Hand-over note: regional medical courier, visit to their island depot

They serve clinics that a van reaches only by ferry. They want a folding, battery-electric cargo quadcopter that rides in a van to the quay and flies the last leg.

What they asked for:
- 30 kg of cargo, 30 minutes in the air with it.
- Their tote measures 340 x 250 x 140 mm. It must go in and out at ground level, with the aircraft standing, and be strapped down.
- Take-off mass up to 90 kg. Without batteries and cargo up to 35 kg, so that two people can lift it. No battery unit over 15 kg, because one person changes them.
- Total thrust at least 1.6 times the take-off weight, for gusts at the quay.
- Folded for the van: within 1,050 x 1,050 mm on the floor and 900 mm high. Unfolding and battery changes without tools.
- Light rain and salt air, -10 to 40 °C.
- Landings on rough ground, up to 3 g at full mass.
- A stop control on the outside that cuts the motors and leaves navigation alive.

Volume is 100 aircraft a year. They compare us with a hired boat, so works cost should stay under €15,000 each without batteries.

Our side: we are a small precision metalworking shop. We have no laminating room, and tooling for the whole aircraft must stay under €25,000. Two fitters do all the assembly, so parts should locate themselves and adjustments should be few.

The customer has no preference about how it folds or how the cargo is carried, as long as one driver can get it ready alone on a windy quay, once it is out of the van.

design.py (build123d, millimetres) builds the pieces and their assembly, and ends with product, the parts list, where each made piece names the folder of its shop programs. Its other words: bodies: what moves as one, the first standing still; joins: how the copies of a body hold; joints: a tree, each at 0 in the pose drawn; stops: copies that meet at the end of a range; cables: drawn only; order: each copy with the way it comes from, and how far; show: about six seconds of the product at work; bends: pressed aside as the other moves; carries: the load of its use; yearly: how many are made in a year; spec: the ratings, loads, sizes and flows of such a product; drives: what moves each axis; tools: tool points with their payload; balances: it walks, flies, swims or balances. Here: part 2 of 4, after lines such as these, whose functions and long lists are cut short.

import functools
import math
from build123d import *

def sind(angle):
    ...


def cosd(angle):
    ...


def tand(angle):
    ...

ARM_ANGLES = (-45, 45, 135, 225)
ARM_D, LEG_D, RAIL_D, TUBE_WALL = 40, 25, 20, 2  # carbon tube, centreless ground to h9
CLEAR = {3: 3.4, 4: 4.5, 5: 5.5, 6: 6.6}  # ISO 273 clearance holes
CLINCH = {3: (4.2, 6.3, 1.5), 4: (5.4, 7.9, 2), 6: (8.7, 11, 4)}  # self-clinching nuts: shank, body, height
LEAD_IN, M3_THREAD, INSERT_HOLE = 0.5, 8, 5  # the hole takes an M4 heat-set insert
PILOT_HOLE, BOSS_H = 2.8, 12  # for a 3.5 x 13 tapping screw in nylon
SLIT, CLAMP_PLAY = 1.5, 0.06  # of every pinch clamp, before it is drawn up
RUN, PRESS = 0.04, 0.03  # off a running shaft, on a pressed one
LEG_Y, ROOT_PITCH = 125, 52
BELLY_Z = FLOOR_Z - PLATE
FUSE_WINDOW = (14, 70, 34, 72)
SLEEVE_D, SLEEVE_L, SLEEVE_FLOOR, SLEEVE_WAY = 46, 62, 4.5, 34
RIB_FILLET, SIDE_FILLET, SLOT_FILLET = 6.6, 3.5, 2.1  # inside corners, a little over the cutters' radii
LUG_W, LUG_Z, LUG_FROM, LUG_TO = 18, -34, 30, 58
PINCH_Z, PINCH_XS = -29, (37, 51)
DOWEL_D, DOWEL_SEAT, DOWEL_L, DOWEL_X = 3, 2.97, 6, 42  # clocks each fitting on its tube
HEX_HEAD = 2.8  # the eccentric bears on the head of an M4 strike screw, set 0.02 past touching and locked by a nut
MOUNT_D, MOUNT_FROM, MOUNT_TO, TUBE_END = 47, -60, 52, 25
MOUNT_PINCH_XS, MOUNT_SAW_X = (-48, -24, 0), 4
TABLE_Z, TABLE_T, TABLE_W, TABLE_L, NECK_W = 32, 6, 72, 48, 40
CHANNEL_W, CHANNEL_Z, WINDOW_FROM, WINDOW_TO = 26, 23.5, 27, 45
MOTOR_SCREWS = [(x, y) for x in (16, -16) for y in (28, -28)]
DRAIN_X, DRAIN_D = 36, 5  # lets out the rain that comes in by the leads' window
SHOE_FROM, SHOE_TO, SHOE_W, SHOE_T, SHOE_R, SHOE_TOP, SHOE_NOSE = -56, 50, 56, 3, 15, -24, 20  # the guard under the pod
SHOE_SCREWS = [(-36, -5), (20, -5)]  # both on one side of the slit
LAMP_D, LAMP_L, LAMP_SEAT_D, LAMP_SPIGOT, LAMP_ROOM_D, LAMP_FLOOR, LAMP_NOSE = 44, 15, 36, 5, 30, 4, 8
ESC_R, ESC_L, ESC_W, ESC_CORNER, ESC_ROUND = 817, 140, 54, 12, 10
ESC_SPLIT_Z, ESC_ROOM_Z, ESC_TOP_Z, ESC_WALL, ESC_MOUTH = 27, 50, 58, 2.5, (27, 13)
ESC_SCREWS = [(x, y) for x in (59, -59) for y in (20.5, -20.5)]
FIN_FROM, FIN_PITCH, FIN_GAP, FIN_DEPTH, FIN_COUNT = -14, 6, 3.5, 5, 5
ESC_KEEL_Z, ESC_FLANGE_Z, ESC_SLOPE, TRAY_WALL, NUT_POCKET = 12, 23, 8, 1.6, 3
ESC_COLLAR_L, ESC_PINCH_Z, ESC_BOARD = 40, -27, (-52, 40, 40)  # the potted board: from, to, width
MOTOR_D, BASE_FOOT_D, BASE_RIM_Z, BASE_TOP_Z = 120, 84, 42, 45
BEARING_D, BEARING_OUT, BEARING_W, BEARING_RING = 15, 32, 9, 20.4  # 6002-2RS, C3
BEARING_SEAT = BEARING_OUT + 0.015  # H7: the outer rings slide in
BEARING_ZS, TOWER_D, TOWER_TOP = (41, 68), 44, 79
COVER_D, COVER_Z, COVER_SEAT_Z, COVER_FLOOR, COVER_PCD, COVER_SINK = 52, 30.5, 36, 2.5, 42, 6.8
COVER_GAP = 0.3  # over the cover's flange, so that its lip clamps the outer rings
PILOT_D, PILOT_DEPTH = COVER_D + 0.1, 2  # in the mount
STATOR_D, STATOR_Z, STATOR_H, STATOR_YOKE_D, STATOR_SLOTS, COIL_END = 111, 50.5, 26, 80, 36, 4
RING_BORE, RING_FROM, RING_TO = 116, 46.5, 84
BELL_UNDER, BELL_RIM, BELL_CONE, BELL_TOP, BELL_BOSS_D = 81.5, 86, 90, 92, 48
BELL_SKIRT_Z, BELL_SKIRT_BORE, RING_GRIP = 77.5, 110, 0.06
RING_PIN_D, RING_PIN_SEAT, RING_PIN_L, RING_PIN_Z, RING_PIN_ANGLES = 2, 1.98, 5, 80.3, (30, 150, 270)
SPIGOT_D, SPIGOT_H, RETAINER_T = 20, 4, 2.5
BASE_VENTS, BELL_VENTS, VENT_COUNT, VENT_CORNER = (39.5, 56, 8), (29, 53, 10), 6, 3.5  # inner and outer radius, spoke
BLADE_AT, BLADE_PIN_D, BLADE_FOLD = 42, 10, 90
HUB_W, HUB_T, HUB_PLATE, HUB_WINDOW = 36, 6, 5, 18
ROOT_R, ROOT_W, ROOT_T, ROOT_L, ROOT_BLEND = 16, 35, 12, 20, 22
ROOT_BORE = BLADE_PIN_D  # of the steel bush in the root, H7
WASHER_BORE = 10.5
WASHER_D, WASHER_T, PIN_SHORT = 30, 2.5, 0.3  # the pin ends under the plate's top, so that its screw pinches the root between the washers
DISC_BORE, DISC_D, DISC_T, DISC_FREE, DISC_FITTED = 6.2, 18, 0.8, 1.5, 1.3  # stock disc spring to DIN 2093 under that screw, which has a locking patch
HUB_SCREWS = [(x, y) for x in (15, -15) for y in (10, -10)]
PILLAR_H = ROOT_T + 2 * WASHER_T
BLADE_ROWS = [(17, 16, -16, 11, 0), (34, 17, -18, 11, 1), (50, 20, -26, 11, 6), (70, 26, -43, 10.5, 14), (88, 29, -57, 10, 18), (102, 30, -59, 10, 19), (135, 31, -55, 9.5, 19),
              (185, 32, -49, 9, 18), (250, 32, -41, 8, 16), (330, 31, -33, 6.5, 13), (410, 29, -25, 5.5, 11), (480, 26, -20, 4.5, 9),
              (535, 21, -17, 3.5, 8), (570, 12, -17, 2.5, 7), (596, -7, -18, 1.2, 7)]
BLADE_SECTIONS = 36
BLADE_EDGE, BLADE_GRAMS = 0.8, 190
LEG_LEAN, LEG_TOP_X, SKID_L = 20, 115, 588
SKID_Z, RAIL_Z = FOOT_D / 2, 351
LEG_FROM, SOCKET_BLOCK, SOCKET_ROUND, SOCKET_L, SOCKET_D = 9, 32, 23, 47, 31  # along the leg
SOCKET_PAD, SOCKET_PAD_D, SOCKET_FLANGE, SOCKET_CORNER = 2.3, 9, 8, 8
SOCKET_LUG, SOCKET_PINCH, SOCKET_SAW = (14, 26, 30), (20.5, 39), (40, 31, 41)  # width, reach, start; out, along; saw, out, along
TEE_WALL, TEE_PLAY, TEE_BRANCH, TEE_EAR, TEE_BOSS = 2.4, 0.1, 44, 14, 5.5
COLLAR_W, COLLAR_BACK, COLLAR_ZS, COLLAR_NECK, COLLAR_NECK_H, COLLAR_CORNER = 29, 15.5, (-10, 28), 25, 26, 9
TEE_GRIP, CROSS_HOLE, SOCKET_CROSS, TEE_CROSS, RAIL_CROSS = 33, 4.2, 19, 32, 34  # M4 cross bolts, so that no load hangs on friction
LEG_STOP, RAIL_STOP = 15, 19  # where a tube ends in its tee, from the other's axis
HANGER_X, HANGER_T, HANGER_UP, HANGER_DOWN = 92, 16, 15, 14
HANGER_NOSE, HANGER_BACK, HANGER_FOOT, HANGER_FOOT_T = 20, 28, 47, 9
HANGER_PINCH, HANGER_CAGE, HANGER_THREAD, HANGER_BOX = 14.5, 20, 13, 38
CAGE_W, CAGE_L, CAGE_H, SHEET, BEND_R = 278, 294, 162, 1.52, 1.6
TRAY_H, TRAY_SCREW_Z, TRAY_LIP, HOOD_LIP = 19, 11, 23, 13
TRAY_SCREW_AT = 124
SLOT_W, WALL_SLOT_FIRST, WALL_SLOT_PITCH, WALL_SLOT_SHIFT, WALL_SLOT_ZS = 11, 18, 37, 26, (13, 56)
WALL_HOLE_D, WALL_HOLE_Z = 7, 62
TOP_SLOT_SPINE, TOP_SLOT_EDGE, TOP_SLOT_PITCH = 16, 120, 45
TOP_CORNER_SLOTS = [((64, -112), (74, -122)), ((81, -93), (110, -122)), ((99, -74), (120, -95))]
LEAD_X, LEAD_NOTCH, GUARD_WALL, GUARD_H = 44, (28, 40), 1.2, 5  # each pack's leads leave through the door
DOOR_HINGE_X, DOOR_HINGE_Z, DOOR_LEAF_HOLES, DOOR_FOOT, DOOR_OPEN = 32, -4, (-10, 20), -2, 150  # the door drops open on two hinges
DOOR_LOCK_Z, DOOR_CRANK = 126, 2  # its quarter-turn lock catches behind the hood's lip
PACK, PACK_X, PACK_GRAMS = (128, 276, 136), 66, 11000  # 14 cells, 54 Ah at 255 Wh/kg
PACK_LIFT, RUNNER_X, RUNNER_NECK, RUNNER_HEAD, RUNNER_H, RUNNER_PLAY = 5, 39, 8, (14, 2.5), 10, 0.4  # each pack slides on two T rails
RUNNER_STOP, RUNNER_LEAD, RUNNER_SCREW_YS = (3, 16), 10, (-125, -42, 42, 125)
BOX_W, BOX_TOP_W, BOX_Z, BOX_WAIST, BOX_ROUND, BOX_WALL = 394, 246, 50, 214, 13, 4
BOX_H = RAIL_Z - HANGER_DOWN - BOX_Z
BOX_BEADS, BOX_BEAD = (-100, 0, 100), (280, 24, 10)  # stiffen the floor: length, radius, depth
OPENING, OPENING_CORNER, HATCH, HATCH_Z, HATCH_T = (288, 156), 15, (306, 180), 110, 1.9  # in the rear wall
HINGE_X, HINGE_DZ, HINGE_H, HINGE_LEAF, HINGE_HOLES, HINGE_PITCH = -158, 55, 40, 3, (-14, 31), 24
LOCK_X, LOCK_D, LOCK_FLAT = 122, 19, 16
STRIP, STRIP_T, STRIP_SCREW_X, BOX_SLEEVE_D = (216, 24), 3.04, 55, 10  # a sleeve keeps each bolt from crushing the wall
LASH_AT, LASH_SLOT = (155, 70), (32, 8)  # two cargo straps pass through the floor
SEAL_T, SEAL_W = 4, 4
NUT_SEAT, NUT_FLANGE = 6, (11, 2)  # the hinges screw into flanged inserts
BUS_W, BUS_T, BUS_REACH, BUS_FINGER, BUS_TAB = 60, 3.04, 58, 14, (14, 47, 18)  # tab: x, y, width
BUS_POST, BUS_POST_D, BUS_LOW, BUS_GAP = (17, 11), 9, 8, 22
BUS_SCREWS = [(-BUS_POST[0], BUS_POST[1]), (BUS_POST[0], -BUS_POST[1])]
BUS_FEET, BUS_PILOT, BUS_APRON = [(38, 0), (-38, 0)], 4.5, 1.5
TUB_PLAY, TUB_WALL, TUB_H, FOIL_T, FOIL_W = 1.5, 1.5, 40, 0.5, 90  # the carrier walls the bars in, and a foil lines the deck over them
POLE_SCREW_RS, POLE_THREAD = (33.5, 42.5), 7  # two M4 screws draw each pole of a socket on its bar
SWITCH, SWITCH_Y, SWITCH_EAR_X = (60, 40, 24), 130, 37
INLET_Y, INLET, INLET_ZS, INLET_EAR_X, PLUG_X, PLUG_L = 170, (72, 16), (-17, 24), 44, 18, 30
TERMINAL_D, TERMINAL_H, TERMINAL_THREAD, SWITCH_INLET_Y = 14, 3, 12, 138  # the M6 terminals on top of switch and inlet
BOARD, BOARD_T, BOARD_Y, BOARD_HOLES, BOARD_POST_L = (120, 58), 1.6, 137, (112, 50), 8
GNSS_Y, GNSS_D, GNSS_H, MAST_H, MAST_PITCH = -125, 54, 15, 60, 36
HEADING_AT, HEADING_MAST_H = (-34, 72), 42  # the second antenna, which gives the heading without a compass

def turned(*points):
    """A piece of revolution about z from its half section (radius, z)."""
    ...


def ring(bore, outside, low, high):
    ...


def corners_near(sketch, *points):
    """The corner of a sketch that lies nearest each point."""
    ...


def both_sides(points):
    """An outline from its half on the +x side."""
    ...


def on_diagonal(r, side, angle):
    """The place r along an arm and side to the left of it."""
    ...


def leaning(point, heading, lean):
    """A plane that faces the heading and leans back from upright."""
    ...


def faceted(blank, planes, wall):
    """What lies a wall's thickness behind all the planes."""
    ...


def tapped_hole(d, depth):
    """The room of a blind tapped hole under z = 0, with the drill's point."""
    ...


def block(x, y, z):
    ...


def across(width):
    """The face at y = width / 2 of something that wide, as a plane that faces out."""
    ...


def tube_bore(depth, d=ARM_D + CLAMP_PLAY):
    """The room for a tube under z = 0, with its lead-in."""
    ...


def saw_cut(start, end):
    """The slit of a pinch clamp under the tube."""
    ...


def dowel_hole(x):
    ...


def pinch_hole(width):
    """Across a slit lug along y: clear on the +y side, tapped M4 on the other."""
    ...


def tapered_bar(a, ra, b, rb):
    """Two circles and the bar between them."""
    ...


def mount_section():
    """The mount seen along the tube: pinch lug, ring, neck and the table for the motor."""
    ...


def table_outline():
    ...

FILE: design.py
LEAD_WAYS = [(MOUNT_FROM - 12, CHANNEL_Z), (WINDOW_FROM, 10)]  # the channel and the window: where each starts, and its floor


def lead_way(start):
    with BuildSketch() as way:
        with Locations((WINDOW_TO, 0)):
            RectangleRounded(WINDOW_TO - start, CHANNEL_W, SIDE_FILLET, align=(Align.MAX, Align.CENTER))
    return way.sketch


def make_motor_mount():
    """Pinches the tube's end. The leads leave the tube, turn up through a window and run back in a channel under the motor."""
    with BuildPart() as mount:
        extrude(Plane.YZ.offset(MOUNT_FROM) * mount_section(), MOUNT_TO - MOUNT_FROM, dir=(1, 0, 0))
        with BuildSketch(Plane.XY.offset(TABLE_Z)):
            Rectangle(-3 * MOUNT_FROM, 2 * TABLE_W)
            add(table_outline(), mode=Mode.SUBTRACT)
        extrude(amount=-TABLE_T - 2, mode=Mode.SUBTRACT)
        with Locations(Plane((MOUNT_FROM, 0, 0), z_dir=(-1, 0, 0))):
            add(tube_bore(TUBE_END - MOUNT_FROM), mode=Mode.SUBTRACT)
            Hole(LAMP_SEAT_D / 2)
        for start, floor in LEAD_WAYS:
            extrude(Plane.XY.offset(floor) * lead_way(start), TABLE_Z - floor, dir=(0, 0, 1), mode=Mode.SUBTRACT)
        with Locations((0, 0, TABLE_Z)):
            Hole(PILOT_D / 2, PILOT_DEPTH)
        with Locations(*[(x, y, TABLE_Z) for x, y in MOTOR_SCREWS]):
            Hole(CLEAR[4] / 2, TABLE_T + 1)
        add(saw_cut(2 * MOUNT_FROM, MOUNT_SAW_X), mode=Mode.SUBTRACT)
        add(dowel_hole(-DOWEL_X), mode=Mode.SUBTRACT)
        with Locations(*[(x, 0, PINCH_Z) for x in MOUNT_PINCH_XS]):
            add(pinch_hole(LUG_W), mode=Mode.SUBTRACT)
        with Locations((DRAIN_X, 0, 0)):
            Hole(DRAIN_D / 2, -LUG_Z)
        with Locations(*[Plane((x, y, LUG_Z), z_dir=(0, 0, -1)) for x, y in SHOE_SCREWS]):
            add(tapped_hole(3, M3_THREAD), mode=Mode.SUBTRACT)
    return mount.part


def make_pod_guard():
    """A shoe under the mount, which takes the knocks of the folded arm."""
    under = LUG_Z - SHOE_T
    with BuildPart() as guard:
        with BuildSketch(Plane.YZ.offset(SHOE_FROM)):
            with Locations((0, under + SHOE_W / 2)):
                RectangleRounded(SHOE_W, SHOE_W, SHOE_R)
                RectangleRounded(SHOE_W - 2 * SHOE_T, SHOE_W - 2 * SHOE_T, SHOE_R - SHOE_T, mode=Mode.SUBTRACT)
        extrude(amount=SHOE_TO - SHOE_FROM)
        with BuildSketch(Plane.XZ) as side:
            Polygon((SHOE_FROM, under), (SHOE_TO, under), (SHOE_TO, LUG_Z + 1), (SHOE_TO - SHOE_NOSE, SHOE_TOP), (SHOE_FROM, SHOE_TOP), align=None)
            fillet(corners_near(side, (SHOE_TO - SHOE_NOSE, SHOE_TOP), (SHOE_FROM, SHOE_TOP)), RIB_FILLET)
        extrude(amount=SHOE_W, both=True, mode=Mode.INTERSECT)
        with Locations((DRAIN_X, 0, under)):
            Hole(DRAIN_D / 2 + 1)
        with Locations(*[Plane((x, y, under), z_dir=(0, 0, -1)) for x, y in SHOE_SCREWS]):
            CounterSinkHole(CLEAR[3] / 2, COVER_SINK / 2, SHOE_T, 90)
    return guard.part


def make_lamp_cap():
    """The lens of the navigation lamp; its spigot is bonded into the mount."""
    seat, room = LAMP_SEAT_D / 2 - 0.05, LAMP_ROOM_D / 2
    with BuildPart() as cap:
        with BuildSketch(Plane.XZ) as half:
            Polygon((room, -LAMP_SPIGOT), (seat - LEAD_IN, -LAMP_SPIGOT), (seat, LEAD_IN - LAMP_SPIGOT), (seat, 0), (LAMP_D / 2, 0), (LAMP_D / 2, LAMP_L), (0, LAMP_L), (0, LAMP_L - LAMP_FLOOR), (room, LAMP_L - LAMP_FLOOR), align=None)
            fillet(corners_near(half, (LAMP_D / 2, LAMP_L)), LAMP_NOSE)
        revolve(axis=Axis.Z)
    return cap.part


def esc_room():
    """The pocket in the controller's case, round four screw bosses and open at the motor's end."""
    boss_x, boss_y = ESC_SCREWS[0]
    with BuildSketch() as room:
        Rectangle(2 * (boss_x - 5), ESC_W - 2 * ESC_WALL)
        Rectangle(ESC_L - 2 * ESC_WALL - 1, 2 * (boss_y - 5))
        fillet(room.vertices(), SIDE_FILLET)
    return room.sketch


def fin_slots():
    with BuildSketch() as slots:
        with Locations((FIN_FROM + ESC_L / 2, 0)), GridLocations(0, FIN_PITCH, 1, FIN_COUNT):
            SlotOverall(ESC_L, FIN_GAP)
    return slots.sketch


def make_esc_case():
    """The finned lid that the potted controller is bonded into."""
    with BuildPart() as case:
        with BuildSketch(Plane.XY.offset(ESC_SPLIT_Z)):
            RectangleRounded(ESC_L, ESC_W, ESC_CORNER)
        extrude(amount=ESC_TOP_Z - ESC_SPLIT_Z)
        fillet(case.edges().group_by(Axis.Z)[-1], ESC_ROUND)
        extrude(Plane.XY.offset(ESC_SPLIT_Z) * esc_room(), ESC_ROOM_Z - ESC_SPLIT_Z, dir=(0, 0, 1), mode=Mode.SUBTRACT)
        extrude(Plane.XY.offset(ESC_TOP_Z) * fin_slots(), FIN_DEPTH, dir=(0, 0, -1), mode=Mode.SUBTRACT)
        add(block((ESC_L / 2 - 8, ESC_L), (-ESC_MOUTH[0] / 2, ESC_MOUTH[0] / 2), (0, ESC_SPLIT_Z + ESC_MOUTH[1])), mode=Mode.SUBTRACT)
        with Locations(*[Plane((x, y, ESC_SPLIT_Z), z_dir=(0, 0, -1)) for x, y in ESC_SCREWS]):
            add(tapped_hole(3, M3_THREAD), mode=Mode.SUBTRACT)
    return case.part


def trough(wall):
    """The controller's tray as a solid, a wall's thickness under its outside."""
    with BuildPart() as body:
        for inset, z in ((ESC_SLOPE, ESC_KEEL_Z + wall), (0, ESC_FLANGE_Z)):
            with BuildSketch(Plane.XY.offset(z)):
                RectangleRounded(ESC_L - 2 * (inset + 1.3 * wall), ESC_W - 2 * (inset + 1.3 * wall), ESC_CORNER - inset - wall)
        loft()
        extrude(body.faces().sort_by(Axis.Z)[-1], ESC_SPLIT_Z - ESC_FLANGE_Z)
    return body.part


def make_esc_tray():
    """Closes the case from below and pinches the tube with a collar."""
    flange = ESC_FLANGE_Z
    with BuildPart() as room:
        add(trough(TRAY_WALL))
        Cylinder(ARM_D / 2 + TRAY_WALL, ESC_L, rotation=(0, 90, 0), mode=Mode.SUBTRACT)
        with Locations(*ESC_SCREWS):
            Cylinder(5, 2 * ESC_SPLIT_Z, mode=Mode.SUBTRACT)
    with BuildPart() as tray:
        add(trough(0))
        add(room.part, mode=Mode.SUBTRACT)
        with BuildSketch(Plane.YZ):
            Circle(SLEEVE_D / 2)
            Rectangle(TEE_EAR, TEE_BOSS - 0.5 - ESC_PINCH_Z, align=(Align.CENTER, Align.MAX))
        extrude(amount=ESC_COLLAR_L / 2, both=True)
        with BuildSketch(Plane.YZ):
            Circle((ARM_D + TEE_PLAY) / 2)
            Rectangle(SLIT, ARM_D, align=(Align.CENTER, Align.MAX))
        extrude(amount=ESC_L, both=True, mode=Mode.SUBTRACT)
        add(block((0, ESC_L), (-ESC_MOUTH[0] / 2, ESC_MOUTH[0] / 2), (CHANNEL_Z, ESC_TOP_Z)), mode=Mode.SUBTRACT)
        with Locations(*[Plane((x, y, flange), z_dir=(0, 0, -1)) for x, y in ESC_SCREWS]):
            Cylinder(CLEAR[3] / 2, 10, mode=Mode.SUBTRACT)
            Cylinder(6.2 / 2, 15, align=(Align.CENTER, Align.CENTER, Align.MIN), mode=Mode.SUBTRACT)
        with Locations((0, 0, ESC_PINCH_Z)), Locations(across(0)):
            Cylinder(CLEAR[4] / 2, TEE_EAR, mode=Mode.SUBTRACT)
        with BuildSketch(Plane.XZ.offset(TEE_EAR / 2)):
            with Locations((0, ESC_PINCH_Z)):
                RegularPolygon(7.3 / 2, 6, major_radius=False)
        extrude(amount=-NUT_POCKET, mode=Mode.SUBTRACT)
    return tray.part


# ================================================================ motor; heights are from the tube's axis
def vents(inner, outer, spoke):
    """Sector windows between spokes; one faces the controller."""
    with BuildSketch() as windows:
        Circle(outer)
        Circle(inner, mode=Mode.SUBTRACT)
        with PolarLocations(0, VENT_COUNT, start_angle=180 / VENT_COUNT):
            Rectangle(2 * outer, spoke, align=(Align.MIN, Align.CENTER), mode=Mode.SUBTRACT)
        fillet([v for v in windows.vertices() if abs(v.Y) > 0.01], VENT_CORNER)
    return windows.sketch


COVER_SCREWS = [on_diagonal(COVER_PCD / 2, 0, a) for a in (0, 120, 240)]
LIP_D = BEARING_OUT - 6  # bears on the outer ring only
BEARING_TOP = BEARING_ZS[1] + BEARING_W


def base_blank():
    """The motor base as turned: a cone, and a tower with the stator outside and both bearings inside."""
    seat, bore = TOWER_D / 2 - 0.02, BEARING_SEAT / 2
    return turned((COVER_D / 2 + 0.02, TABLE_Z), (BASE_FOOT_D / 2, TABLE_Z), (MOTOR_D / 2, BASE_RIM_Z), (MOTOR_D / 2, BASE_TOP_Z), (seat + 3, BASE_TOP_Z), (seat + 3, STATOR_Z), (seat, STATOR_Z),
                  (seat, TOWER_TOP - 1), (seat - 1, TOWER_TOP), (LIP_D / 2, TOWER_TOP), (LIP_D / 2, BEARING_TOP), (bore, BEARING_TOP), (bore, COVER_SEAT_Z + LEAD_IN), (bore + LEAD_IN, COVER_SEAT_Z), (COVER_D / 2 + 0.02, COVER_SEAT_Z))


def make_motor_base():
    with BuildPart() as base:
        add(base_blank())
        extrude(Plane.XY.offset(TABLE_Z) * vents(*BASE_VENTS), BASE_TOP_Z - TABLE_Z, dir=(0, 0, 1), mode=Mode.SUBTRACT)
        with Locations(*[(x, y, BASE_TOP_Z) for x, y in MOTOR_SCREWS]):
            Hole(4 / 2, BASE_TOP_Z - TABLE_Z)
        with Locations(*[Plane((x, y, COVER_SEAT_Z), z_dir=(0, 0, -1)) for x, y in COVER_SCREWS]):
            add(tapped_hole(3, M3_THREAD), mode=Mode.SUBTRACT)
    return base.part


def cover_blank():
    r, flange = BEARING_OUT / 2 - 0.1, COVER_SEAT_Z - COVER_GAP
    return turned((0, COVER_Z), (COVER_D / 2 - LEAD_IN, COVER_Z), (COVER_D / 2 - 0.02, COVER_Z + LEAD_IN), (COVER_D / 2 - 0.02, flange), (r, flange), (r, BEARING_ZS[0] - LEAD_IN), (r - LEAD_IN, BEARING_ZS[0]),
                  (LIP_D / 2, BEARING_ZS[0]), (LIP_D / 2, COVER_Z + COVER_FLOOR), (0, COVER_Z + COVER_FLOOR))


def make_bearing_cover():
    """Clamps the outer rings, hides the shaft's retainer and centres the motor on its mount."""
    with BuildPart() as cover:
        add(cover_blank())
        with Locations(*[Plane((x, y, COVER_Z), z_dir=(0, 0, -1)) for x, y in COVER_SCREWS]):
            CounterSinkHole(CLEAR[3] / 2, COVER_SINK / 2, COVER_SEAT_Z - COVER_Z, 90)
    return cover.part


def make_outer_spacer():
    """Faced to the same length as the inner spacer, so that the bearings are not pinched."""
    return ring(LIP_D + 1, BEARING_OUT - 0.1, BEARING_ZS[0] + BEARING_W, BEARING_ZS[1])


SPACER_COLLAR = (LIP_D + 0.2, 2)  # diameter and width


def make_inner_spacer():
    """Its collar centres it in the outer spacer, so that the shaft finds its bore."""
    low, high, (collar, width) = BEARING_ZS[0] + BEARING_W, BEARING_ZS[1], SPACER_COLLAR
    with BuildPart() as spacer:
        add(ring(BEARING_D + 0.2, SPIGOT_D - 0.5, low, high))
        add(ring(SPIGOT_D - 0.5, collar, (low + high - width) / 2, (low + high + width) / 2))
    return spacer.part


def make_shaft_retainer():
    return ring(CLEAR[6], SPIGOT_D - 0.5, BEARING_ZS[0] - RETAINER_T, BEARING_ZS[0])


SHAFT_D, SHAFT_FOOT, SHAFT_THREAD = BEARING_D + 0.005, BEARING_ZS[0] + 0.4, 12  # k5 for the bearings


def make_motor_shaft():
    """Its head lies on the bell and centres the propeller hub."""
    r, head, top = SHAFT_D / 2, SPIGOT_D / 2 - 0.02, BELL_TOP + SPIGOT_H
    with BuildPart() as shaft:
        add(turned((0, SHAFT_FOOT), (r - LEAD_IN, SHAFT_FOOT), (r, SHAFT_FOOT + 1), (r, BELL_TOP), (head, BELL_TOP), (head, top - LEAD_IN), (head - LEAD_IN, top), (0, top)))
        with Locations(Plane((0, 0, SHAFT_FOOT), z_dir=(0, 0, -1))):
            add(tapped_hole(6, SHAFT_THREAD), mode=Mode.SUBTRACT)
    return shaft.part


RING_PIN_SEATS = [leaning((*on_diagonal(MOTOR_D / 2, 0, a), RING_PIN_Z), a, 0) for a in RING_PIN_ANGLES]
BELL_HUB_D = SPIGOT_D - 1  # bears on the inner ring only


def bell_blank():
    bore, spigot, land = (SHAFT_D - PRESS) / 2, (RING_BORE + RING_GRIP) / 2, BELL_HUB_D / 2
    return turned((bore, BEARING_TOP), (land, BEARING_TOP), (land, BELL_SKIRT_Z), (spigot - LEAD_IN, BELL_SKIRT_Z), (spigot, BELL_SKIRT_Z + LEAD_IN), (spigot, RING_TO), (MOTOR_D / 2, RING_TO), (MOTOR_D / 2, BELL_RIM - 0.5),
                  (MOTOR_D / 2 - 1, BELL_RIM), (BELL_BOSS_D / 2 + 2, BELL_CONE), (BELL_BOSS_D / 2, BELL_TOP), (bore + LEAD_IN, BELL_TOP), (bore, BELL_TOP - LEAD_IN))


def make_bell_cap():
    with BuildPart() as cap:
        add(bell_blank())
        add(ring(BELL_HUB_D, BELL_SKIRT_BORE, BELL_SKIRT_Z, BELL_UNDER), mode=Mode.SUBTRACT)
        with Locations(*RING_PIN_SEATS):
            Hole(RING_PIN_SEAT / 2, RING_PIN_L + 0.5)
        extrude(Plane.XY.offset(BELL_UNDER) * vents(*BELL_VENTS), BELL_TOP - BELL_UNDER, dir=(0, 0, 1), mode=Mode.SUBTRACT)
        with Locations(*[(x, y, BELL_TOP) for x, y in HUB_SCREWS]):
            Hole(4 / 2, BELL_TOP - BELL_UNDER)
    return cap.part


def make_flux_ring():
    """The steel back of the magnets, and the motor's outside. Three pins pass its torque to the cap."""
    with BuildPart() as back:
        add(ring(RING_BORE, MOTOR_D, RING_FROM, RING_TO))
        with Locations(*RING_PIN_SEATS):
            Hole(RING_PIN_SEAT / 2, RING_PIN_L)
    return back.part


# ================================================================ propeller
def hub_pillars():
    face = BLADE_AT - ROOT_W / 2
    with BuildSketch() as pillars:
        with GridLocations(face + HUB_WINDOW / 2, 0, 2, 1):
            Rectangle(face - HUB_WINDOW / 2, HUB_W)
    return pillars.sketch


def make_prop_hub():
    """Two pillars carry the top plate and stop the folded blades."""
    with BuildPart() as hub:
        with BuildSketch():
            SlotCenterToCenter(2 * BLADE_AT, HUB_W)
        extrude(amount=HUB_T)
        with BuildSketch(Plane.XY.offset(HUB_T)):
            add(hub_pillars())
        extrude(amount=PILLAR_H)
        with Locations((BLADE_AT, 0), (-BLADE_AT, 0)):
            Hole(BLADE_PIN_D / 2)
        with Locations(*HUB_SCREWS):
            Hole(CLEAR[4] / 2)
        Cylinder(SPIGOT_D / 2, SPIGOT_H + LEAD_IN, align=(Align.CENTER, Align.CENTER, Align.MIN), mode=Mode.SUBTRACT)
    return hub.part


def hub_plate_outline():
    with BuildSketch() as outline:
        add(tapered_bar((0, 0), HUB_W / 2, (BLADE_AT, 0), WASHER_D / 2))
        mirror(about=Plane.YZ)
    return outline.sketch


def hub_windows():
    with BuildSketch() as windows:
        Circle(HUB_WINDOW / 2)
        with GridLocations(54, 0, 2, 1):
            RectangleRounded(11, 18, SIDE_FILLET)
    return windows.sketch


def make_hub_plate():
    with BuildPart() as plate:
        with BuildSketch():
            add(hub_plate_outline())
            add(hub_windows(), mode=Mode.SUBTRACT)
            with Locations((BLADE_AT, 0), (-BLADE_AT, 0)):
                Circle(BLADE_PIN_D / 2, mode=Mode.SUBTRACT)
            with Locations(*HUB_SCREWS):
                Circle(CLEAR[4] / 2, mode=Mode.SUBTRACT)
        extrude(amount=HUB_PLATE)
    return plate.part


BLADE_PIN_L, BLADE_PIN_THREAD = HUB_T + PILLAR_H + HUB_PLATE - PIN_SHORT, 11


def make_blade_pin():
    """Its seat is pressed up into the hub; the blade's bush turns on the journal above."""
    seat, r = (BLADE_PIN_D + PRESS) / 2, (BLADE_PIN_D - RUN) / 2
    with BuildPart() as pin:
        add(turned((0, -2), (7.5, -2), (7.5, 0), (seat, 0), (seat, HUB_T), (r, HUB_T + LEAD_IN), (r, BLADE_PIN_L - 1), (r - LEAD_IN, BLADE_PIN_L), (0, BLADE_PIN_L)))
        with Locations((0, 0, BLADE_PIN_L)):
            add(tapped_hole(6, BLADE_PIN_THREAD), mode=Mode.SUBTRACT)
    return pin.part


def make_blade_washer():
    """Faced to h8 in thickness, as the blade's root is: together they fill the height of the hub's pillars."""
    return ring(WASHER_BORE, WASHER_D, 0, WASHER_T)


def camber_point(row, share, hand):
    """The place on a section's middle line, a share of the chord behind its leading edge."""
    x, lead, trail, _, pitch = row
    y = lead + share * (trail - lead)
    return Vector(x, hand * y, y * tand(pitch) + min(pitch, 10) / 100 * (lead - trail) * share * (1 - share))


def blade_section(row, hand):
    """A four-digit aerofoil with a blunt trailing edge."""
    half = lambda s: Vector(0, 0, row[3] * (1.4845 * math.sqrt(s) - 0.63 * s - 1.758 * s ** 2 + 1.4215 * s ** 3 - 0.518 * s ** 4) + BLADE_EDGE / 2 * s)
    shares = [1 - cosd(15 * k) for k in range(7)]
    points = [*[camber_point(row, s, hand) + half(s) for s in shares[:0:-1]], *[camber_point(row, s, hand) - half(s) for s in shares]]
    return Face(Wire([Edge.make_spline(points, parameters=list(range(len(points)))), Edge.make_line(points[-1], points[0])]))


def evenly(rows, count):
    """So many rows at even stations, on curves that pass through the given ones and never overshoot them."""
    rates = [[(v - u) / (b[0] - a[0]) for u, v in zip(a, b)] for a, b in zip(rows, rows[1:])]
    slopes = [rates[0], *([2 * p * q / (p + q) if p * q > 0 else 0 for p, q in zip(a, b)] for a, b in zip(rates, rates[1:])), rates[-1]]
    for n in range(count):
        x = rows[0][0] + (rows[-1][0] - rows[0][0]) * n / (count - 1)
        k = max(k for k in range(len(rates)) if rows[k][0] <= x)
        step = rows[k + 1][0] - rows[k][0]
        t = (x - rows[k][0]) / step
        yield [(1 - t) ** 2 * ((1 + 2 * t) * a + t * step * p) + t ** 2 * ((3 - 2 * t) * b + (t - 1) * step * q) for a, b, p, q in zip(rows[k], rows[k + 1], slopes[k], slopes[k + 1])]


def root_outline():
    with BuildSketch() as root:
        add(tapered_bar((0, 0), ROOT_R, (12, 0), ROOT_W / 2))
        with Locations((12, 0)):
            Rectangle(ROOT_W, ROOT_W, align=(Align.MIN, Align.CENTER))
        split(bisect_by=Plane.YZ.offset(ROOT_L), keep=Keep.BOTTOM)
    return root.sketch


def blade(hand):
    """A bought carbon blade along +x from its pivot; hand 1 turns anticlockwise seen from above. Its solid root runs out into the aerofoil."""
    with BuildPart() as piece:
        extrude(root_outline(), ROOT_T / 2, both=True)
        with BuildSketch(Plane.YZ.offset(ROOT_L)):
            Rectangle(ROOT_W, ROOT_T)
        with BuildSketch(Plane.YZ.offset(ROOT_L + ROOT_BLEND)):
            with Locations((hand * 3, 0.5)):
                Rectangle(ROOT_W / 2, ROOT_T / 3)
        loft()
        loft([blade_section(row, hand) for row in evenly(BLADE_ROWS, BLADE_SECTIONS)])
        Hole(ROOT_BORE / 2)
    return piece.part


# ================================================================ landing gear
# The leg in a socket's frame: from the lower plate, z down along the leg, x away from the body.
LEG_IN_SOCKET = Plane((LEG_TOP_X - LEG_Y, 0, 0), x_dir=(cosd(LEG_LEAN), 0, sind(LEG_LEAN)), z_dir=(sind(LEG_LEAN), 0, -cosd(LEG_LEAN)))
SOCKET_BOLTS = [on_diagonal(ROOT_PITCH * sind(45), 0, a) for a in (0, 90, 180, 270)]
LEG_TO_SKID, LEG_TO_RAIL = ((BELLY_Z - z) / cosd(LEG_LEAN) for z in (SKID_Z, RAIL_Z))
SKID_X, COLLAR_X = (LEG_TOP_X + s * sind(LEG_LEAN) for s in (LEG_TO_SKID, LEG_TO_RAIL))


def on_leg(out, along):
    """A place (x, z) of the socket, from its distances off and along the leg."""
    p = LEG_IN_SOCKET.from_local_coords((out, 0, along))
    return p.X, p.Z


def socket_ring():
    """The socket's mouth seen along the leg: a ring with a pinch lug."""
    width, reach, _ = SOCKET_LUG
    with BuildSketch() as section:
        Circle(SOCKET_D / 2)
        Rectangle(reach, width, align=(Align.MAX, Align.CENTER))
        fillet(corners_near(section, (-SOCKET_D / 2, width / 2), (-SOCKET_D / 2, -width / 2)), SIDE_FILLET)
    return section.sketch


SOCKET_UNDER = -SOCKET_PAD - SOCKET_FLANGE


def socket_side():
    """The socket's block seen from the front, where it leaves the flange."""
    half, under, (_, reach, lug) = SOCKET_BLOCK / 2, SOCKET_UNDER, SOCKET_LUG
    foot = lambda out: on_leg(out, (out * sind(LEG_LEAN) - under) / cosd(LEG_LEAN))
    with BuildSketch() as side:
        Polygon((-32, under + 1), (-32, under), foot(-half), on_leg(-half, lug), on_leg(-reach, lug), on_leg(-reach, SOCKET_L), on_leg(half, SOCKET_L), foot(half), (24, under), (24, under + 1), align=None)
        fillet(corners_near(side, foot(-half), foot(half), on_leg(-half, lug)), RIB_FILLET)
    return side.sketch


def socket_flange():
    with BuildSketch() as square:
        RectangleRounded(ROOT_PITCH + 2 * SOCKET_CORNER, ROOT_PITCH + 2 * SOCKET_CORNER, SOCKET_CORNER, rotation=45)
    return square.sketch


def make_leg_socket():
    """Hangs on four root bolts; its pads pass through the lower shell and bear on the plate."""
    under = SOCKET_UNDER
    with BuildPart() as socket:
        extrude(Plane.XZ * socket_side(), SOCKET_BLOCK / 2, both=True)
        with BuildSketch(LEG_IN_SOCKET.offset(SOCKET_ROUND)):
            with Locations((-10, 0)):
                Rectangle(54, 40)
            add(socket_ring(), mode=Mode.SUBTRACT)
        extrude(amount=SOCKET_L, mode=Mode.SUBTRACT)
        extrude(Plane.XY.offset(under) * socket_flange(), SOCKET_FLANGE, dir=(0, 0, 1))
        with Locations(*[(x, y, 0) for x, y in SOCKET_BOLTS]):
            Cylinder(SOCKET_PAD_D / 2, SOCKET_PAD, align=(Align.CENTER, Align.CENTER, Align.MAX))
            Cylinder(5 / 2, -under + 1, align=(Align.CENTER, Align.CENTER, Align.MAX), mode=Mode.SUBTRACT)
        r = (LEG_D + CLAMP_PLAY) / 2
        with Locations(LEG_IN_SOCKET):
            add(turned((0, LEG_FROM), (r, LEG_FROM), (r, SOCKET_L - LEAD_IN), (r + LEAD_IN, SOCKET_L), (0, SOCKET_L)), mode=Mode.SUBTRACT)
        saw, out, along = SOCKET_SAW
        with BuildSketch(Plane.XZ):
            with Locations(on_leg(-out, along + saw / 2)):
                SlotCenterToCenter(saw, saw, rotation=LEG_LEAN - 90)
        extrude(amount=SLIT / 2, both=True, mode=Mode.SUBTRACT)
        x, z = on_leg(-SOCKET_PINCH[0], SOCKET_PINCH[1])
        with Locations((x, 0, z)):
            add(pinch_hole(SOCKET_LUG[0]), mode=Mode.SUBTRACT)
        with Locations(LEG_IN_SOCKET.offset(SOCKET_CROSS)), Locations(across(0)):
            Cylinder(CROSS_HOLE / 2, SOCKET_BLOCK, mode=Mode.SUBTRACT)
    return socket.part


TEE_SCREW = LEG_D / 2 + TEE_WALL + TEE_BOSS
TEE_SCREWS = [(TEE_SCREW, TEE_SCREW), (TEE_SCREW, -TEE_SCREW)]  # x, z: one in each crotch
TEE_BOLTS = [(0, 0), (TEE_CROSS, 0)]  # x, z: through the skid, through the leg


def make_skid_tee():
    """A slit tee round the skid, which runs along z; the leg stands in its branch. Two screws pinch both tubes, and each is bolted through."""
    half, r, gusset = TEE_SCREW + TEE_BOSS + 2, (LEG_D + TEE_PLAY) / 2, (TEE_SCREW + 12, 0)
    with BuildPart() as tee:
        Cylinder(LEG_D / 2 + TEE_WALL + TEE_PLAY, 2 * half)
        with BuildSketch(Plane.YZ):
            Circle(LEG_D / 2 + TEE_WALL - TEE_PLAY)
        extrude(amount=TEE_BRANCH)
        with BuildSketch(Plane.XZ):
            for screw in TEE_SCREWS:
                add(tapered_bar((LEG_D / 4, screw[1]), TEE_BOSS, screw, TEE_BOSS))
                add(tapered_bar(gusset, TEE_BOSS, screw, TEE_BOSS - 0.2))
            Polygon((0, -TEE_SCREW), TEE_SCREWS[1], gusset, TEE_SCREWS[0], (0, TEE_SCREW), align=None)
        extrude(amount=TEE_EAR / 2, both=True)
        with Locations(*[(x, 0, z) for x, z in TEE_BOLTS]), Locations(across(0)):
            Cylinder(TEE_BOSS - 0.5, TEE_GRIP)
        add(turned((0, -half), (r + LEAD_IN, -half), (r, LEAD_IN - half), (r, half - LEAD_IN), (r + LEAD_IN, half), (0, half)), mode=Mode.SUBTRACT)
        with Locations(Plane.YZ.offset(TEE_BRANCH)):
            add(tube_bore(TEE_BRANCH - LEG_STOP, LEG_D + TEE_PLAY), mode=Mode.SUBTRACT)
        add(block((0, TEE_BRANCH), (-SLIT / 2, SLIT / 2), (-half, half)), mode=Mode.SUBTRACT)
        with Locations(*[(x, 0, z) for x, z in TEE_BOLTS + TEE_SCREWS]), Locations(across(0)):
            Hole(CLEAR[4] / 2)
    return tee.part


RAIL_IN_COLLAR = Plane((0, 0, 0), x_dir=(0, 1, 0), z_dir=(cosd(LEG_LEAN), 0, sind(LEG_LEAN)))
COLLAR_BOLTS = [(0, 0), (RAIL_CROSS * cosd(LEG_LEAN), RAIL_CROSS * sind(LEG_LEAN))]  # x, z: through the leg, through the rail
COLLAR_REACH = TEE_BRANCH + 3

def collar_outline():
    """The rail collar seen along the leg, before its neck is cut."""
    with BuildSketch() as outline:
        with Locations((-COLLAR_BACK, 0)):
            Rectangle(COLLAR_BACK + COLLAR_REACH, COLLAR_W, align=(Align.MIN, Align.CENTER))
        fillet(outline.vertices().group_by(Axis.X)[0], COLLAR_CORNER + 2)
    return outline.sketch


def collar_neck():
    with BuildSketch() as neck:
        RectangleRounded(COLLAR_W, COLLAR_NECK_H, COLLAR_CORNER)
    return neck.sketch


def make_rail_collar():
    """Hangs a rail on the leg, which runs along z. Both tubes are bolted through, and the rail's bolt draws the slit shut."""
    low, high = COLLAR_ZS
    with BuildPart() as collar:
        extrude(Plane.XY.offset(low) * collar_outline(), high - low, dir=(0, 0, 1))
        split(bisect_by=RAIL_IN_COLLAR.offset(COLLAR_NECK), keep=Keep.BOTTOM)
        extrude(RAIL_IN_COLLAR.offset(COLLAR_NECK) * collar_neck(), TEE_BRANCH - COLLAR_NECK)
        with Locations((0, 0, high)):
            add(tube_bore(high - low, LEG_D + CLAMP_PLAY), mode=Mode.SUBTRACT)
        with Locations(RAIL_IN_COLLAR.offset(TEE_BRANCH)):
            add(tube_bore(TEE_BRANCH - RAIL_STOP, RAIL_D + CLAMP_PLAY), mode=Mode.SUBTRACT)
        add(block((0, COLLAR_REACH), (-SLIT / 2, SLIT / 2), COLLAR_ZS), mode=Mode.SUBTRACT)
        with Locations(*[(x, 0, z) for x, z in COLLAR_BOLTS]), Locations(across(0)):
            Hole(CROSS_HOLE / 2)
    return collar.part


HANGER_STEP = HANGER_FOOT_T - HANGER_DOWN


def hanger_side():
    with BuildSketch() as side:
        Polygon((HANGER_NOSE, HANGER_UP), (-HANGER_BACK, HANGER_UP), (-HANGER_BACK, HANGER_STEP), (-HANGER_FOOT, HANGER_STEP), (-HANGER_FOOT, -HANGER_DOWN), (HANGER_NOSE, -HANGER_DOWN), align=None)
        fillet(corners_near(side, (-HANGER_BACK, HANGER_STEP)), SIDE_FILLET)
        chamfer(corners_near(side, (HANGER_NOSE, HANGER_UP)), 2)
    return side.sketch


def make_hanger():
    """Pinches a rail along x; the cage stands on it and the box hangs from its foot, which points to -y."""
    with BuildPart() as hanger:
        with BuildSketch(Plane.YZ):
            add(hanger_side())
            Circle((RAIL_D + CLAMP_PLAY) / 2, mode=Mode.SUBTRACT)
            Rectangle(HANGER_NOSE, SLIT, align=(Align.MIN, Align.CENTER), mode=Mode.SUBTRACT)
        extrude(amount=HANGER_T / 2, both=True)
        with Locations((0, HANGER_PINCH, 0)):
            Cylinder(CLEAR[4] / 2, HANGER_DOWN, align=(Align.CENTER, Align.CENTER, Align.MAX), mode=Mode.SUBTRACT)
            Cylinder(4 / 2, HANGER_UP, align=(Align.CENTER, Align.CENTER, Align.MIN), mode=Mode.SUBTRACT)
        with Locations((0, -HANGER_CAGE, HANGER_UP)):
            add(tapped_hole(6, HANGER_THREAD), mode=Mode.SUBTRACT)
        with Locations((0, -HANGER_BOX, HANGER_STEP)):
            Hole(CLEAR[6] / 2)
    return hanger.part


# ================================================================ battery cage
BEND_OUT = BEND_R + SHEET


def slanted_slots(lines):
    with BuildSketch() as slots:
        for a, b in lines:
            with Locations(((a[0] + b[0]) / 2, (a[1] + b[1]) / 2)):
                SlotCenterToCenter(math.dist(a, b), SLOT_W, rotation=math.degrees(math.atan2(b[1] - a[1], b[0] - a[0])))
    return slots.sketch


def wall_slots(ranks=range(3)):
    """Four groups of slots that fan out from a wall's middle."""
    starts = [WALL_SLOT_FIRST + k * WALL_SLOT_PITCH for k in ranks]
    return slanted_slots([((u * x, v * WALL_SLOT_ZS[0]), (u * (x + WALL_SLOT_SHIFT), v * WALL_SLOT_ZS[1])) for x in starts for u in (1, -1) for v in (1, -1)])


def top_slots():
    """Chevrons that point to the nose, and short slots that run toward the two front corners."""
    starts = [-TOP_SLOT_EDGE + k * TOP_SLOT_PITCH for k in range(6)]
    runs = [min(TOP_SLOT_EDGE - TOP_SLOT_SPINE, TOP_SLOT_EDGE - y) for y in starts]
    lines = [((TOP_SLOT_SPINE, y), (TOP_SLOT_SPINE + run, y + run)) for y, run in zip(starts, runs)] + TOP_CORNER_SLOTS
    return slanted_slots([tuple((s * x, y) for x, y in line) for line in lines for s in (1, -1)])


def flange(width, height, holes=(), hole_d=None, slotted=False):
    """A flange from its bend along +y; its height and its holes (x, y) are measured from the outside of the base."""
    with BuildSketch() as face:
        Rectangle(width, height - BEND_OUT, align=(Align.CENTER, Align.MIN))
        fillet(face.vertices().group_by(Axis.Y)[-1], 2)
        for x, y in holes:
            with Locations((x, y - BEND_OUT)):
                Circle(hole_d / 2, mode=Mode.SUBTRACT)
        if slotted:
            with Locations((0, height / 2 - BEND_OUT)):
                add(wall_slots(), mode=Mode.SUBTRACT)
                with Locations((0, -WALL_HOLE_Z)):
                    Circle(WALL_HOLE_D / 2, mode=Mode.SUBTRACT)
    return face.sketch


def pan(base, flanges):
    """Sheet on z = 0 with flanges (heading, where the bend starts, 1 up or -1 down, outline)."""
    with BuildPart() as piece:
        extrude(base, SHEET, dir=(0, 0, 1))
        for heading, reach, way, outline in flanges:
            out, along = Vector(cosd(heading), sind(heading), 0), Vector(sind(heading), -cosd(heading), 0)
            centre = out * reach + Vector(0, 0, SHEET / 2 + way * (BEND_R + SHEET / 2))
            with BuildSketch(Plane(centre, x_dir=out, z_dir=along * -way)):
                Circle(BEND_OUT)
                Circle(BEND_R, mode=Mode.SUBTRACT)
                Rectangle(BEND_OUT, BEND_OUT, align=(Align.MIN, Align.MIN), mode=Mode.INTERSECT)
            extrude(amount=outline.bounding_box().size.X / 2, both=True)
            extrude(Plane(centre + out * BEND_R, x_dir=along, z_dir=out * -way) * outline, SHEET, dir=out)
    return piece.part


def hood_layout():
    x, y, low = CAGE_W / 2 - BEND_OUT, CAGE_L / 2 - BEND_OUT, CAGE_H - TRAY_SCREW_Z
    with BuildSketch() as top:
        Rectangle(2 * x, 2 * y)
        add(top_slots(), mode=Mode.SUBTRACT)
    wall = lambda half: flange(2 * half, CAGE_H, [(s * TRAY_SCREW_AT, low) for s in (1, -1)], CLEAR[4], slotted=True)
    return top.sketch, [(90, y, -1, flange(2 * x, HOOD_LIP)), (0, x, -1, wall(y)), (180, x, -1, wall(y)), (-90, y, -1, wall(x))]


def make_cage_hood():
    return pan(*hood_layout())


HANGERS = [(x * HANGER_X, y * LEG_Y) for y in (1, -1) for x in (1, -1)]
inboard = lambda reach: [(x, y - math.copysign(reach, y)) for x, y in HANGERS]
RUNNERS = [(s * PACK_X + t * RUNNER_X, 0) for s in (1, -1) for t in (1, -1)]
RUNNER_SCREWS = [(x, y) for x, _ in RUNNERS for y in RUNNER_SCREW_YS]


def door_hinge_holes(leaf):
    """The screws (x, z) of the fixed (0) or moving (1) leaves."""
    return [(h * DOOR_HINGE_X + s * HINGE_PITCH / 2, DOOR_HINGE_Z + DOOR_LEAF_HOLES[leaf]) for h in (1, -1) for s in (1, -1)]


def tray_layout():
    x, front, rear = CAGE_W / 2 - SHEET - BEND_OUT, CAGE_L / 2 - SHEET - BEND_OUT, CAGE_L / 2 - BEND_OUT
    with BuildSketch() as floor:
        Polygon((-x, -front), (x, -front), (x, rear), (-x, rear), align=None)
        with Locations(*inboard(HANGER_CAGE)):
            Circle(CLEAR[6] / 2, mode=Mode.SUBTRACT)
        with Locations(*RUNNER_SCREWS):
            Circle(4 / 2, mode=Mode.SUBTRACT)
    rim = lambda half: flange(2 * half, TRAY_H, [(s * TRAY_SCREW_AT, TRAY_SCREW_Z) for s in (1, -1)], CLINCH[4][0])
    lip = flange(2 * x, TRAY_LIP, [(x, SHEET - z) for x, z in door_hinge_holes(0)], CLINCH[4][0])
    return floor.sketch, [(90, rear, -1, lip), (0, x, 1, rim(front)), (180, x, 1, rim(front)), (-90, front, 1, rim(x))]


def make_cage_tray():
    return pan(*tray_layout())


def runner_section(play=0):
    """The T of a pack rail, from the tray's floor up; with play, the pack's groove."""
    head_w, head_t = RUNNER_HEAD
    with BuildSketch() as section:
        Rectangle(RUNNER_NECK + 2 * play, RUNNER_H, align=(Align.CENTER, Align.MIN))
        with Locations((0, RUNNER_H)):
            Rectangle(head_w + 2 * play, head_t + play, align=(Align.CENTER, Align.MAX))
    return section.sketch


def make_pack_rail():
    """Runs along y, pointed at the door and with a stop at its far end; its head holds the pack down."""
    half, (stop_l, stop_h), head_w = PACK[1] / 2, RUNNER_STOP, RUNNER_HEAD[0]
    with BuildPart() as rail:
        extrude(Plane.XZ * runner_section(), half, both=True)
        with BuildSketch():
            Polygon(*both_sides([(head_w, -half), (head_w, half - 2 * RUNNER_LEAD), (RUNNER_NECK / 4, half)]), align=None)
        extrude(amount=RUNNER_H, mode=Mode.INTERSECT)
        split(bisect_by=leaning((0, half - RUNNER_LEAD, RUNNER_H), 90, 80), keep=Keep.BOTTOM)
        add(block((-head_w / 2, head_w / 2), (-half - stop_l, -half), (0, stop_h)))
        with Locations(*[(0, y) for y in RUNNER_SCREW_YS]):
            Hole(PILOT_HOLE / 2)
    return rail.part


def lead_notch(grown=0):
    """Stands on y = 0 and runs out at the top."""
    with BuildSketch() as notch:
        with Locations((0, -grown)):
            RectangleRounded(LEAD_NOTCH[0] + 2 * grown, 2 * LEAD_NOTCH[1], 6 + grown, align=(Align.CENTER, Align.MIN))
    return notch.sketch


LEAD_NOTCHES = both_sides([(LEAD_X, CAGE_H - LEAD_NOTCH[1])])


def door_outline():
    """The cage's rear wall, with heights from the tray's underside; it has a notch for each pack's leads."""
    with BuildSketch() as door:
        Polygon(*both_sides([(CAGE_W / 2, DOOR_FOOT), (CAGE_W / 2, CAGE_H)]), align=None)
        with Locations(*LEAD_NOTCHES):
            add(lead_notch(), mode=Mode.SUBTRACT)
        fillet([v for v in door.vertices() if not 0 < v.Y < CAGE_H - 1], 4)
        with Locations((0, CAGE_H / 2)):
            add(wall_slots((1, 2)), mode=Mode.SUBTRACT)
        with Locations(*door_hinge_holes(1)):
            Circle(CLINCH[4][0] / 2, mode=Mode.SUBTRACT)
        with Locations(Pos(0, DOOR_LOCK_Z) * Rot(0, 0, 90)):
            add(lock_hole(0.2), mode=Mode.SUBTRACT)
    return door.sketch


def make_cage_door():
    with BuildPart() as door:
        extrude(door_outline(), SHEET)
    return door.part


# ================================================================ cargo box
@functools.cache
def box_body(wall):
    """The box as a solid on z = 0, a wall's thickness under its outside."""
    half, run = BOX_W / 2, (BOX_W - BOX_TOP_W) / 2
    lean = math.degrees(math.atan2(run, BOX_H - BOX_WAIST))
    shoulders = [leaning((half * cosd(a), half * sind(a), BOX_WAIST), a, lean) for a in (0, 90, 180, 270)]
    length, r, depth = BOX_BEAD
    with BuildPart() as bead:
        with BuildSketch(Plane.XY.offset(depth - r)):
            SlotCenterToCenter(length, 2 * (r + wall), rotation=90)
            split(bisect_by=Plane.YZ)
        revolve(axis=Axis((0, 0, depth - r), (0, -1, 0)), revolution_arc=180)
    with BuildPart() as body:
        add(faceted(block((wall - half, half - wall), (wall - half, half - wall), (wall, BOX_H - wall)), shoulders, wall))
        fillet(body.edges(), BOX_ROUND - wall)
        with Locations(*[(x, 0) for x in BOX_BEADS]):
            add(bead.part, mode=Mode.SUBTRACT)
    return body.part


def hinge_holes(leaf):
    """The screws (x, z) of the fixed (0) or moving (1) leaves."""
    return [(HINGE_X + HINGE_HOLES[leaf], HATCH_Z + h * HINGE_DZ + s * HINGE_PITCH / 2) for h in (1, -1) for s in (1, -1)]


STRIP_SCREWS = [(x * STRIP_SCREW_X, y * (LEG_Y - HANGER_BOX)) for y in (1, -1) for x in (1, -1)]
ROOF_HOLES = [(inboard(HANGER_BOX), BOX_SLEEVE_D + 0.2), (STRIP_SCREWS, CLEAR[4])]


def lashing_slots():
    with BuildSketch() as slots:
        with GridLocations(2 * LASH_AT[0], 2 * LASH_AT[1], 2, 2):
            SlotOverall(*LASH_SLOT, rotation=90)
    return slots.sketch


def make_cargo_box():
    with BuildPart() as box:
        add(box_body(0))
        add(box_body(BOX_WALL), mode=Mode.SUBTRACT)
        with BuildSketch(Plane.XZ.offset(-BOX_W / 2)):
            with Locations((0, HATCH_Z)):
                RectangleRounded(*OPENING, OPENING_CORNER)
            with Locations(*hinge_holes(0)):
                Circle(NUT_SEAT / 2)
        extrude(amount=2 * BOX_WALL, mode=Mode.SUBTRACT)
        extrude(lashing_slots(), 2 * BOX_WALL, dir=(0, 0, 1), mode=Mode.SUBTRACT)
        for places, d in ROOF_HOLES:
            with Locations(*[(x, y, BOX_H) for x, y in places]):
                Hole(d / 2, 2 * BOX_WALL)
    return box.part


def hatch_outline():
    with BuildSketch() as hatch:
        with Locations((0, HATCH_Z)):
            RectangleRounded(*HATCH, 10)
        with Locations(*hinge_holes(1)):
            Circle(CLEAR[4] / 2, mode=Mode.SUBTRACT)
        with Locations((LOCK_X, HATCH_Z)):
            add(lock_hole(0.2), mode=Mode.SUBTRACT)
    return hatch.sketch


def lock_hole(play):
    """The double-D hole of a 19 mm cam lock."""
    with BuildSketch() as hole:
        Circle((LOCK_D + play) / 2)
        Rectangle(LOCK_FLAT + play, 2 * LOCK_D, mode=Mode.INTERSECT)
    return hole.sketch


def make_hatch():
    with BuildPart() as hatch:
        extrude(hatch_outline(), HATCH_T)
    return hatch.part


def seal_outline():
    with BuildSketch() as seal:
        for grown, mode in ((1 + SEAL_W, Mode.ADD), (1, Mode.SUBTRACT)):
            RectangleRounded(OPENING[0] + 2 * grown, OPENING[1] + 2 * grown, OPENING_CORNER + grown, mode=mode)
    return seal.sketch


def make_hatch_seal():
    with BuildPart() as seal:
        extrude(seal_outline(), SEAL_T)
    return seal.part


def strip_outline():
    with BuildSketch() as strip:
        RectangleRounded(*STRIP, 6)
        for x, d in ((HANGER_X, 6), (STRIP_SCREW_X, 4)):
            with GridLocations(2 * x, 0, 2, 1):
                Circle(CLINCH[d][0] / 2, mode=Mode.SUBTRACT)
    return strip.sketch


def make_box_strip():
    """A nut plate that stays screwed under the box's top, and spreads the load of two hangers."""
    with BuildPart() as strip:
        extrude(strip_outline(), STRIP_T)
    return strip.part


# ================================================================ power distribution and boards
BUS_POSTS = [(-x, y) for x, y in BUS_SCREWS]
POLE_SCREWS = [on_diagonal(r, 0, a) for a in ARM_ANGLES for r in POLE_SCREW_RS]
PLUS_TOP, MINUS_TOP = SWITCH[2] + TERMINAL_H, BUS_LOW + 2 * BUS_T + BUS_GAP  # where the two links lie, over the lower plate
PLUS_LINK, MINUS_LINK = INLET_Y - SWITCH_INLET_Y, INLET_Y - BUS_TAB[1]


def bar_star(grown=0, longer=0):
    """The middle of a busbar, with a finger for each arm."""
    with BuildSketch() as star:
        Rectangle(BUS_W + 2 * grown, BUS_W + 2 * grown)
        with PolarLocations(0, 4, start_angle=45):
            Rectangle(BUS_REACH + longer, BUS_FINGER + 2 * grown, align=(Align.MIN, Align.CENTER))
    return star.sketch


def feed_tab():
    x, y, width = BUS_TAB
    return tapered_bar((x - 6, 0), width / 2, (x, y), width / 2)


def busbar_outline():
    """Turned over, the same bar is the minus pole."""
    with BuildSketch() as bar:
        add(bar_star())
        add(feed_tab())
        for places, d in ((BUS_SCREWS, 4), (BUS_POSTS, BUS_POST_D + 2), (POLE_SCREWS, CLEAR[4]), ([BUS_TAB[:2]], CLINCH[6][0])):
            with Locations(*places):
                Circle(d / 2, mode=Mode.SUBTRACT)
    return bar.sketch


def make_busbar():
    with BuildPart() as bar:
        extrude(busbar_outline(), BUS_T)
    return bar.part


def link_outline(pitch):
    """A flat link between two M6 terminals, from the inlet at the origin toward the nose."""
    with BuildSketch() as link:
        with Locations((0, -pitch / 2)):
            SlotCenterToCenter(pitch, BUS_TAB[2], rotation=90)
            with GridLocations(0, pitch, 1, 2):
                Circle(CLEAR[6] / 2, mode=Mode.SUBTRACT)
    return link.sketch


def make_plus_link():
    with BuildPart() as link:
        extrude(link_outline(PLUS_LINK), BUS_T)
    return link.part


def make_minus_link():
    with BuildPart() as link:
        extrude(link_outline(MINUS_LINK), BUS_T)
    return link.part


def make_busbar_carrier():
    """An insulating tub round both bars, open for the plugs and the feed. Live screws end in blind holes or over its floor; the frame's screws go into ears beside the bars."""
    top, (post_x, post_y) = BUS_LOW + BUS_T + BUS_GAP, BUS_POST
    with BuildPart() as carrier:
        with BuildSketch():
            add(bar_star(TUB_PLAY + TUB_WALL))
            add(bar_star(TUB_PLAY, 1), mode=Mode.SUBTRACT)
            Rectangle(BUS_W - 10, BUS_REACH, align=(Align.CENTER, Align.MIN), mode=Mode.SUBTRACT)
        extrude(amount=TUB_H)
        with BuildSketch():
            add(bar_star(TUB_PLAY + TUB_WALL))
            add(feed_tab())
        extrude(amount=BUS_APRON)
        with BuildSketch():
            RectangleRounded(2 * post_x + BUS_POST_D + 2, 2 * post_y + BUS_POST_D + 2, 5)
            SlotCenterToCenter(2 * BUS_FEET[0][0], BUS_POST_D)
            Circle(9, mode=Mode.SUBTRACT)
        extrude(amount=BUS_LOW)
        with Locations(*BUS_POSTS):
            Cylinder(BUS_POST_D / 2, top, align=(Align.CENTER, Align.CENTER, Align.MIN))
        with Locations(*BUS_SCREWS):
            Cylinder(BUS_POST_D / 2, BUS_PILOT, align=(Align.CENTER, Align.CENTER, Align.MAX))
        with Locations(*[(x, y, top) for x, y in BUS_POSTS], *[(x, y, BUS_LOW) for x, y in BUS_SCREWS]):
            Hole(PILOT_HOLE / 2, BOSS_H - 1)
        with Locations(*BUS_FEET):
            Hole(PILOT_HOLE / 2)
    return carrier.part


def foil_outline():
    """Over the bars and the minus link."""
    with BuildSketch() as foil:
        RectangleRounded(FOIL_W, FOIL_W, 8)
        with Locations((-BUS_TAB[0], 0)):
            RectangleRounded(BUS_TAB[2] + 8, INLET_Y + BUS_TAB[2] / 2 + 4, 4, align=(Align.CENTER, Align.MIN))
        with Locations(FUSE_WINDOW[:2]):
            RectangleRounded(*FUSE_WINDOW[2:], 8, mode=Mode.SUBTRACT)
    return foil.sketch


def make_insulating_foil():
    with BuildPart() as foil:
        extrude(foil_outline(), FOIL_T)
    return foil.part


def mast(height):
    with BuildPart() as piece:
        with BuildSketch():
            SlotCenterToCenter(MAST_PITCH, 12)
        extrude(amount=BOSS_H)
        add(turned((5, 0), (8, 0), (8, height - 16), (GNSS_D / 2 - 5, height - 2), (GNSS_D / 2 - 5, height), (GNSS_D / 2 - 9, height), (5, height - 14)))
        Hole(5)
        with GridLocations(MAST_PITCH, 0, 2, 1):
            Cylinder(PILOT_HOLE / 2, 2 * BOSS_H, mode=Mode.SUBTRACT)
    return piece.part


def make_gnss_mast():
    """Lifts the satellite receiver into the cockpit."""
    return mast(MAST_H)


def make_heading_mast():
    """Lifts the receiver's second antenna under the roof."""
    return mast(HEADING_MAST_H)


def make_power_board():
    """The bare board of the three regulators."""
    with BuildPart() as board:
        with BuildSketch():
            Rectangle(*BOARD)
            with GridLocations(*BOARD_HOLES, 2, 2):
                Circle(3.2 / 2, mode=Mode.SUBTRACT)
        extrude(amount=BOARD_T)
    return board.part


# ================================================================ bought parts
def with_socket(body, flats, top, depth):
    with BuildPart() as screw:
        add(body)
        with BuildSketch(Plane.XY.offset(top)):
            RegularPolygon(flats / 2, 6, major_radius=False)
        extrude(amount=-depth, mode=Mode.SUBTRACT)
    return screw.part


def shank(d, length):
    return [(0, -length), (0.4 * d, -length), (d / 2, 0.1 * d - length)]


def cap_screw(d, length):  # ISO 4762
    head, flats = {3: (5.5, 2.5), 4: (7, 3), 5: (8.5, 4), 6: (10, 5)}[d]
    return with_socket(turned(*shank(d, length), (d / 2, 0), (head / 2, 0), (head / 2, 0.9 * d), (0.45 * head, d), (0, d)), flats, d, 0.55 * d)


def button_screw(d, length):  # ISO 7380
    head, flats, high = {3: (5.7, 2), 4: (7.6, 2.5), 6: (10.5, 4)}[d] + (0.55 * d,)
    return with_socket(turned(*shank(d, length), (d / 2, 0), (head / 2, 0), (head / 2, 0.15 * high), (0.45 * head, 0.4 * high), (0.24 * head, high), (0, high)), flats, high, 0.6 * high)


def disc_spring():  # DIN 2093, as fitted
    bore, rim, rise, land = DISC_BORE / 2, DISC_D / 2, DISC_FITTED - DISC_T, 0.3
    return turned((bore, rise), (rim - land, 0), (rim, 0), (rim, DISC_T), (bore + land, DISC_FITTED), (bore, DISC_FITTED))


def flush_screw(d, length):  # ISO 10642
    return with_socket(turned(*shank(d, length), (d / 2, -0.62 * d), (1.12 * d, 0), (0, 0)), {3: 2, 4: 2.5}[d], 0, 0.44 * d)


def hex_bolt(d, length):  # ISO 4017
    flats, high = {4: (7, HEX_HEAD), 6: (10, 4)}[d]
    with BuildPart() as bolt:
        with BuildSketch():
            RegularPolygon(flats / 2, 6, major_radius=False)
        extrude(amount=high)
        add(turned(*shank(d, length), (d / 2, 0), (0, 0)))
    return bolt.part


def tapping_screw(d, length):
    return turned((0, -length), (0.1 * d, -length), (d / 2, 0.8 * d - length), (d / 2, 0), (0.94 * d, 0), (0.94 * d, 0.48 * d), (0.64 * d, 0.83 * d), (0, 0.83 * d))


def lock_nut(d):  # ISO 10511
    flats, hexagon, high = {4: (7, 3.2, 5), 5: (8, 4.7, 6.2)}[d]
    with BuildPart() as nut:
        with BuildSketch():
            RegularPolygon(flats / 2, 6, major_radius=False)
        extrude(amount=hexagon)
        add(turned((0, hexagon), (0.47 * flats, hexagon), (0.4 * flats, high), (0, high)))
        Hole(d / 2)
    return nut.part


def clinch_nut(d):
    neck, body, high = CLINCH[d]
    return turned((d / 2, -0.9), (neck / 2, -0.9), (neck / 2, 0), (body / 2, 0), (body / 2, high), (d / 2, high))


def dowel(d, length):  # ISO 2338
    r, end = d / 2, d / 10
    return turned((0, 0), (r - end, 0), (r, end), (r, length - end), (r - end, length), (0, length))
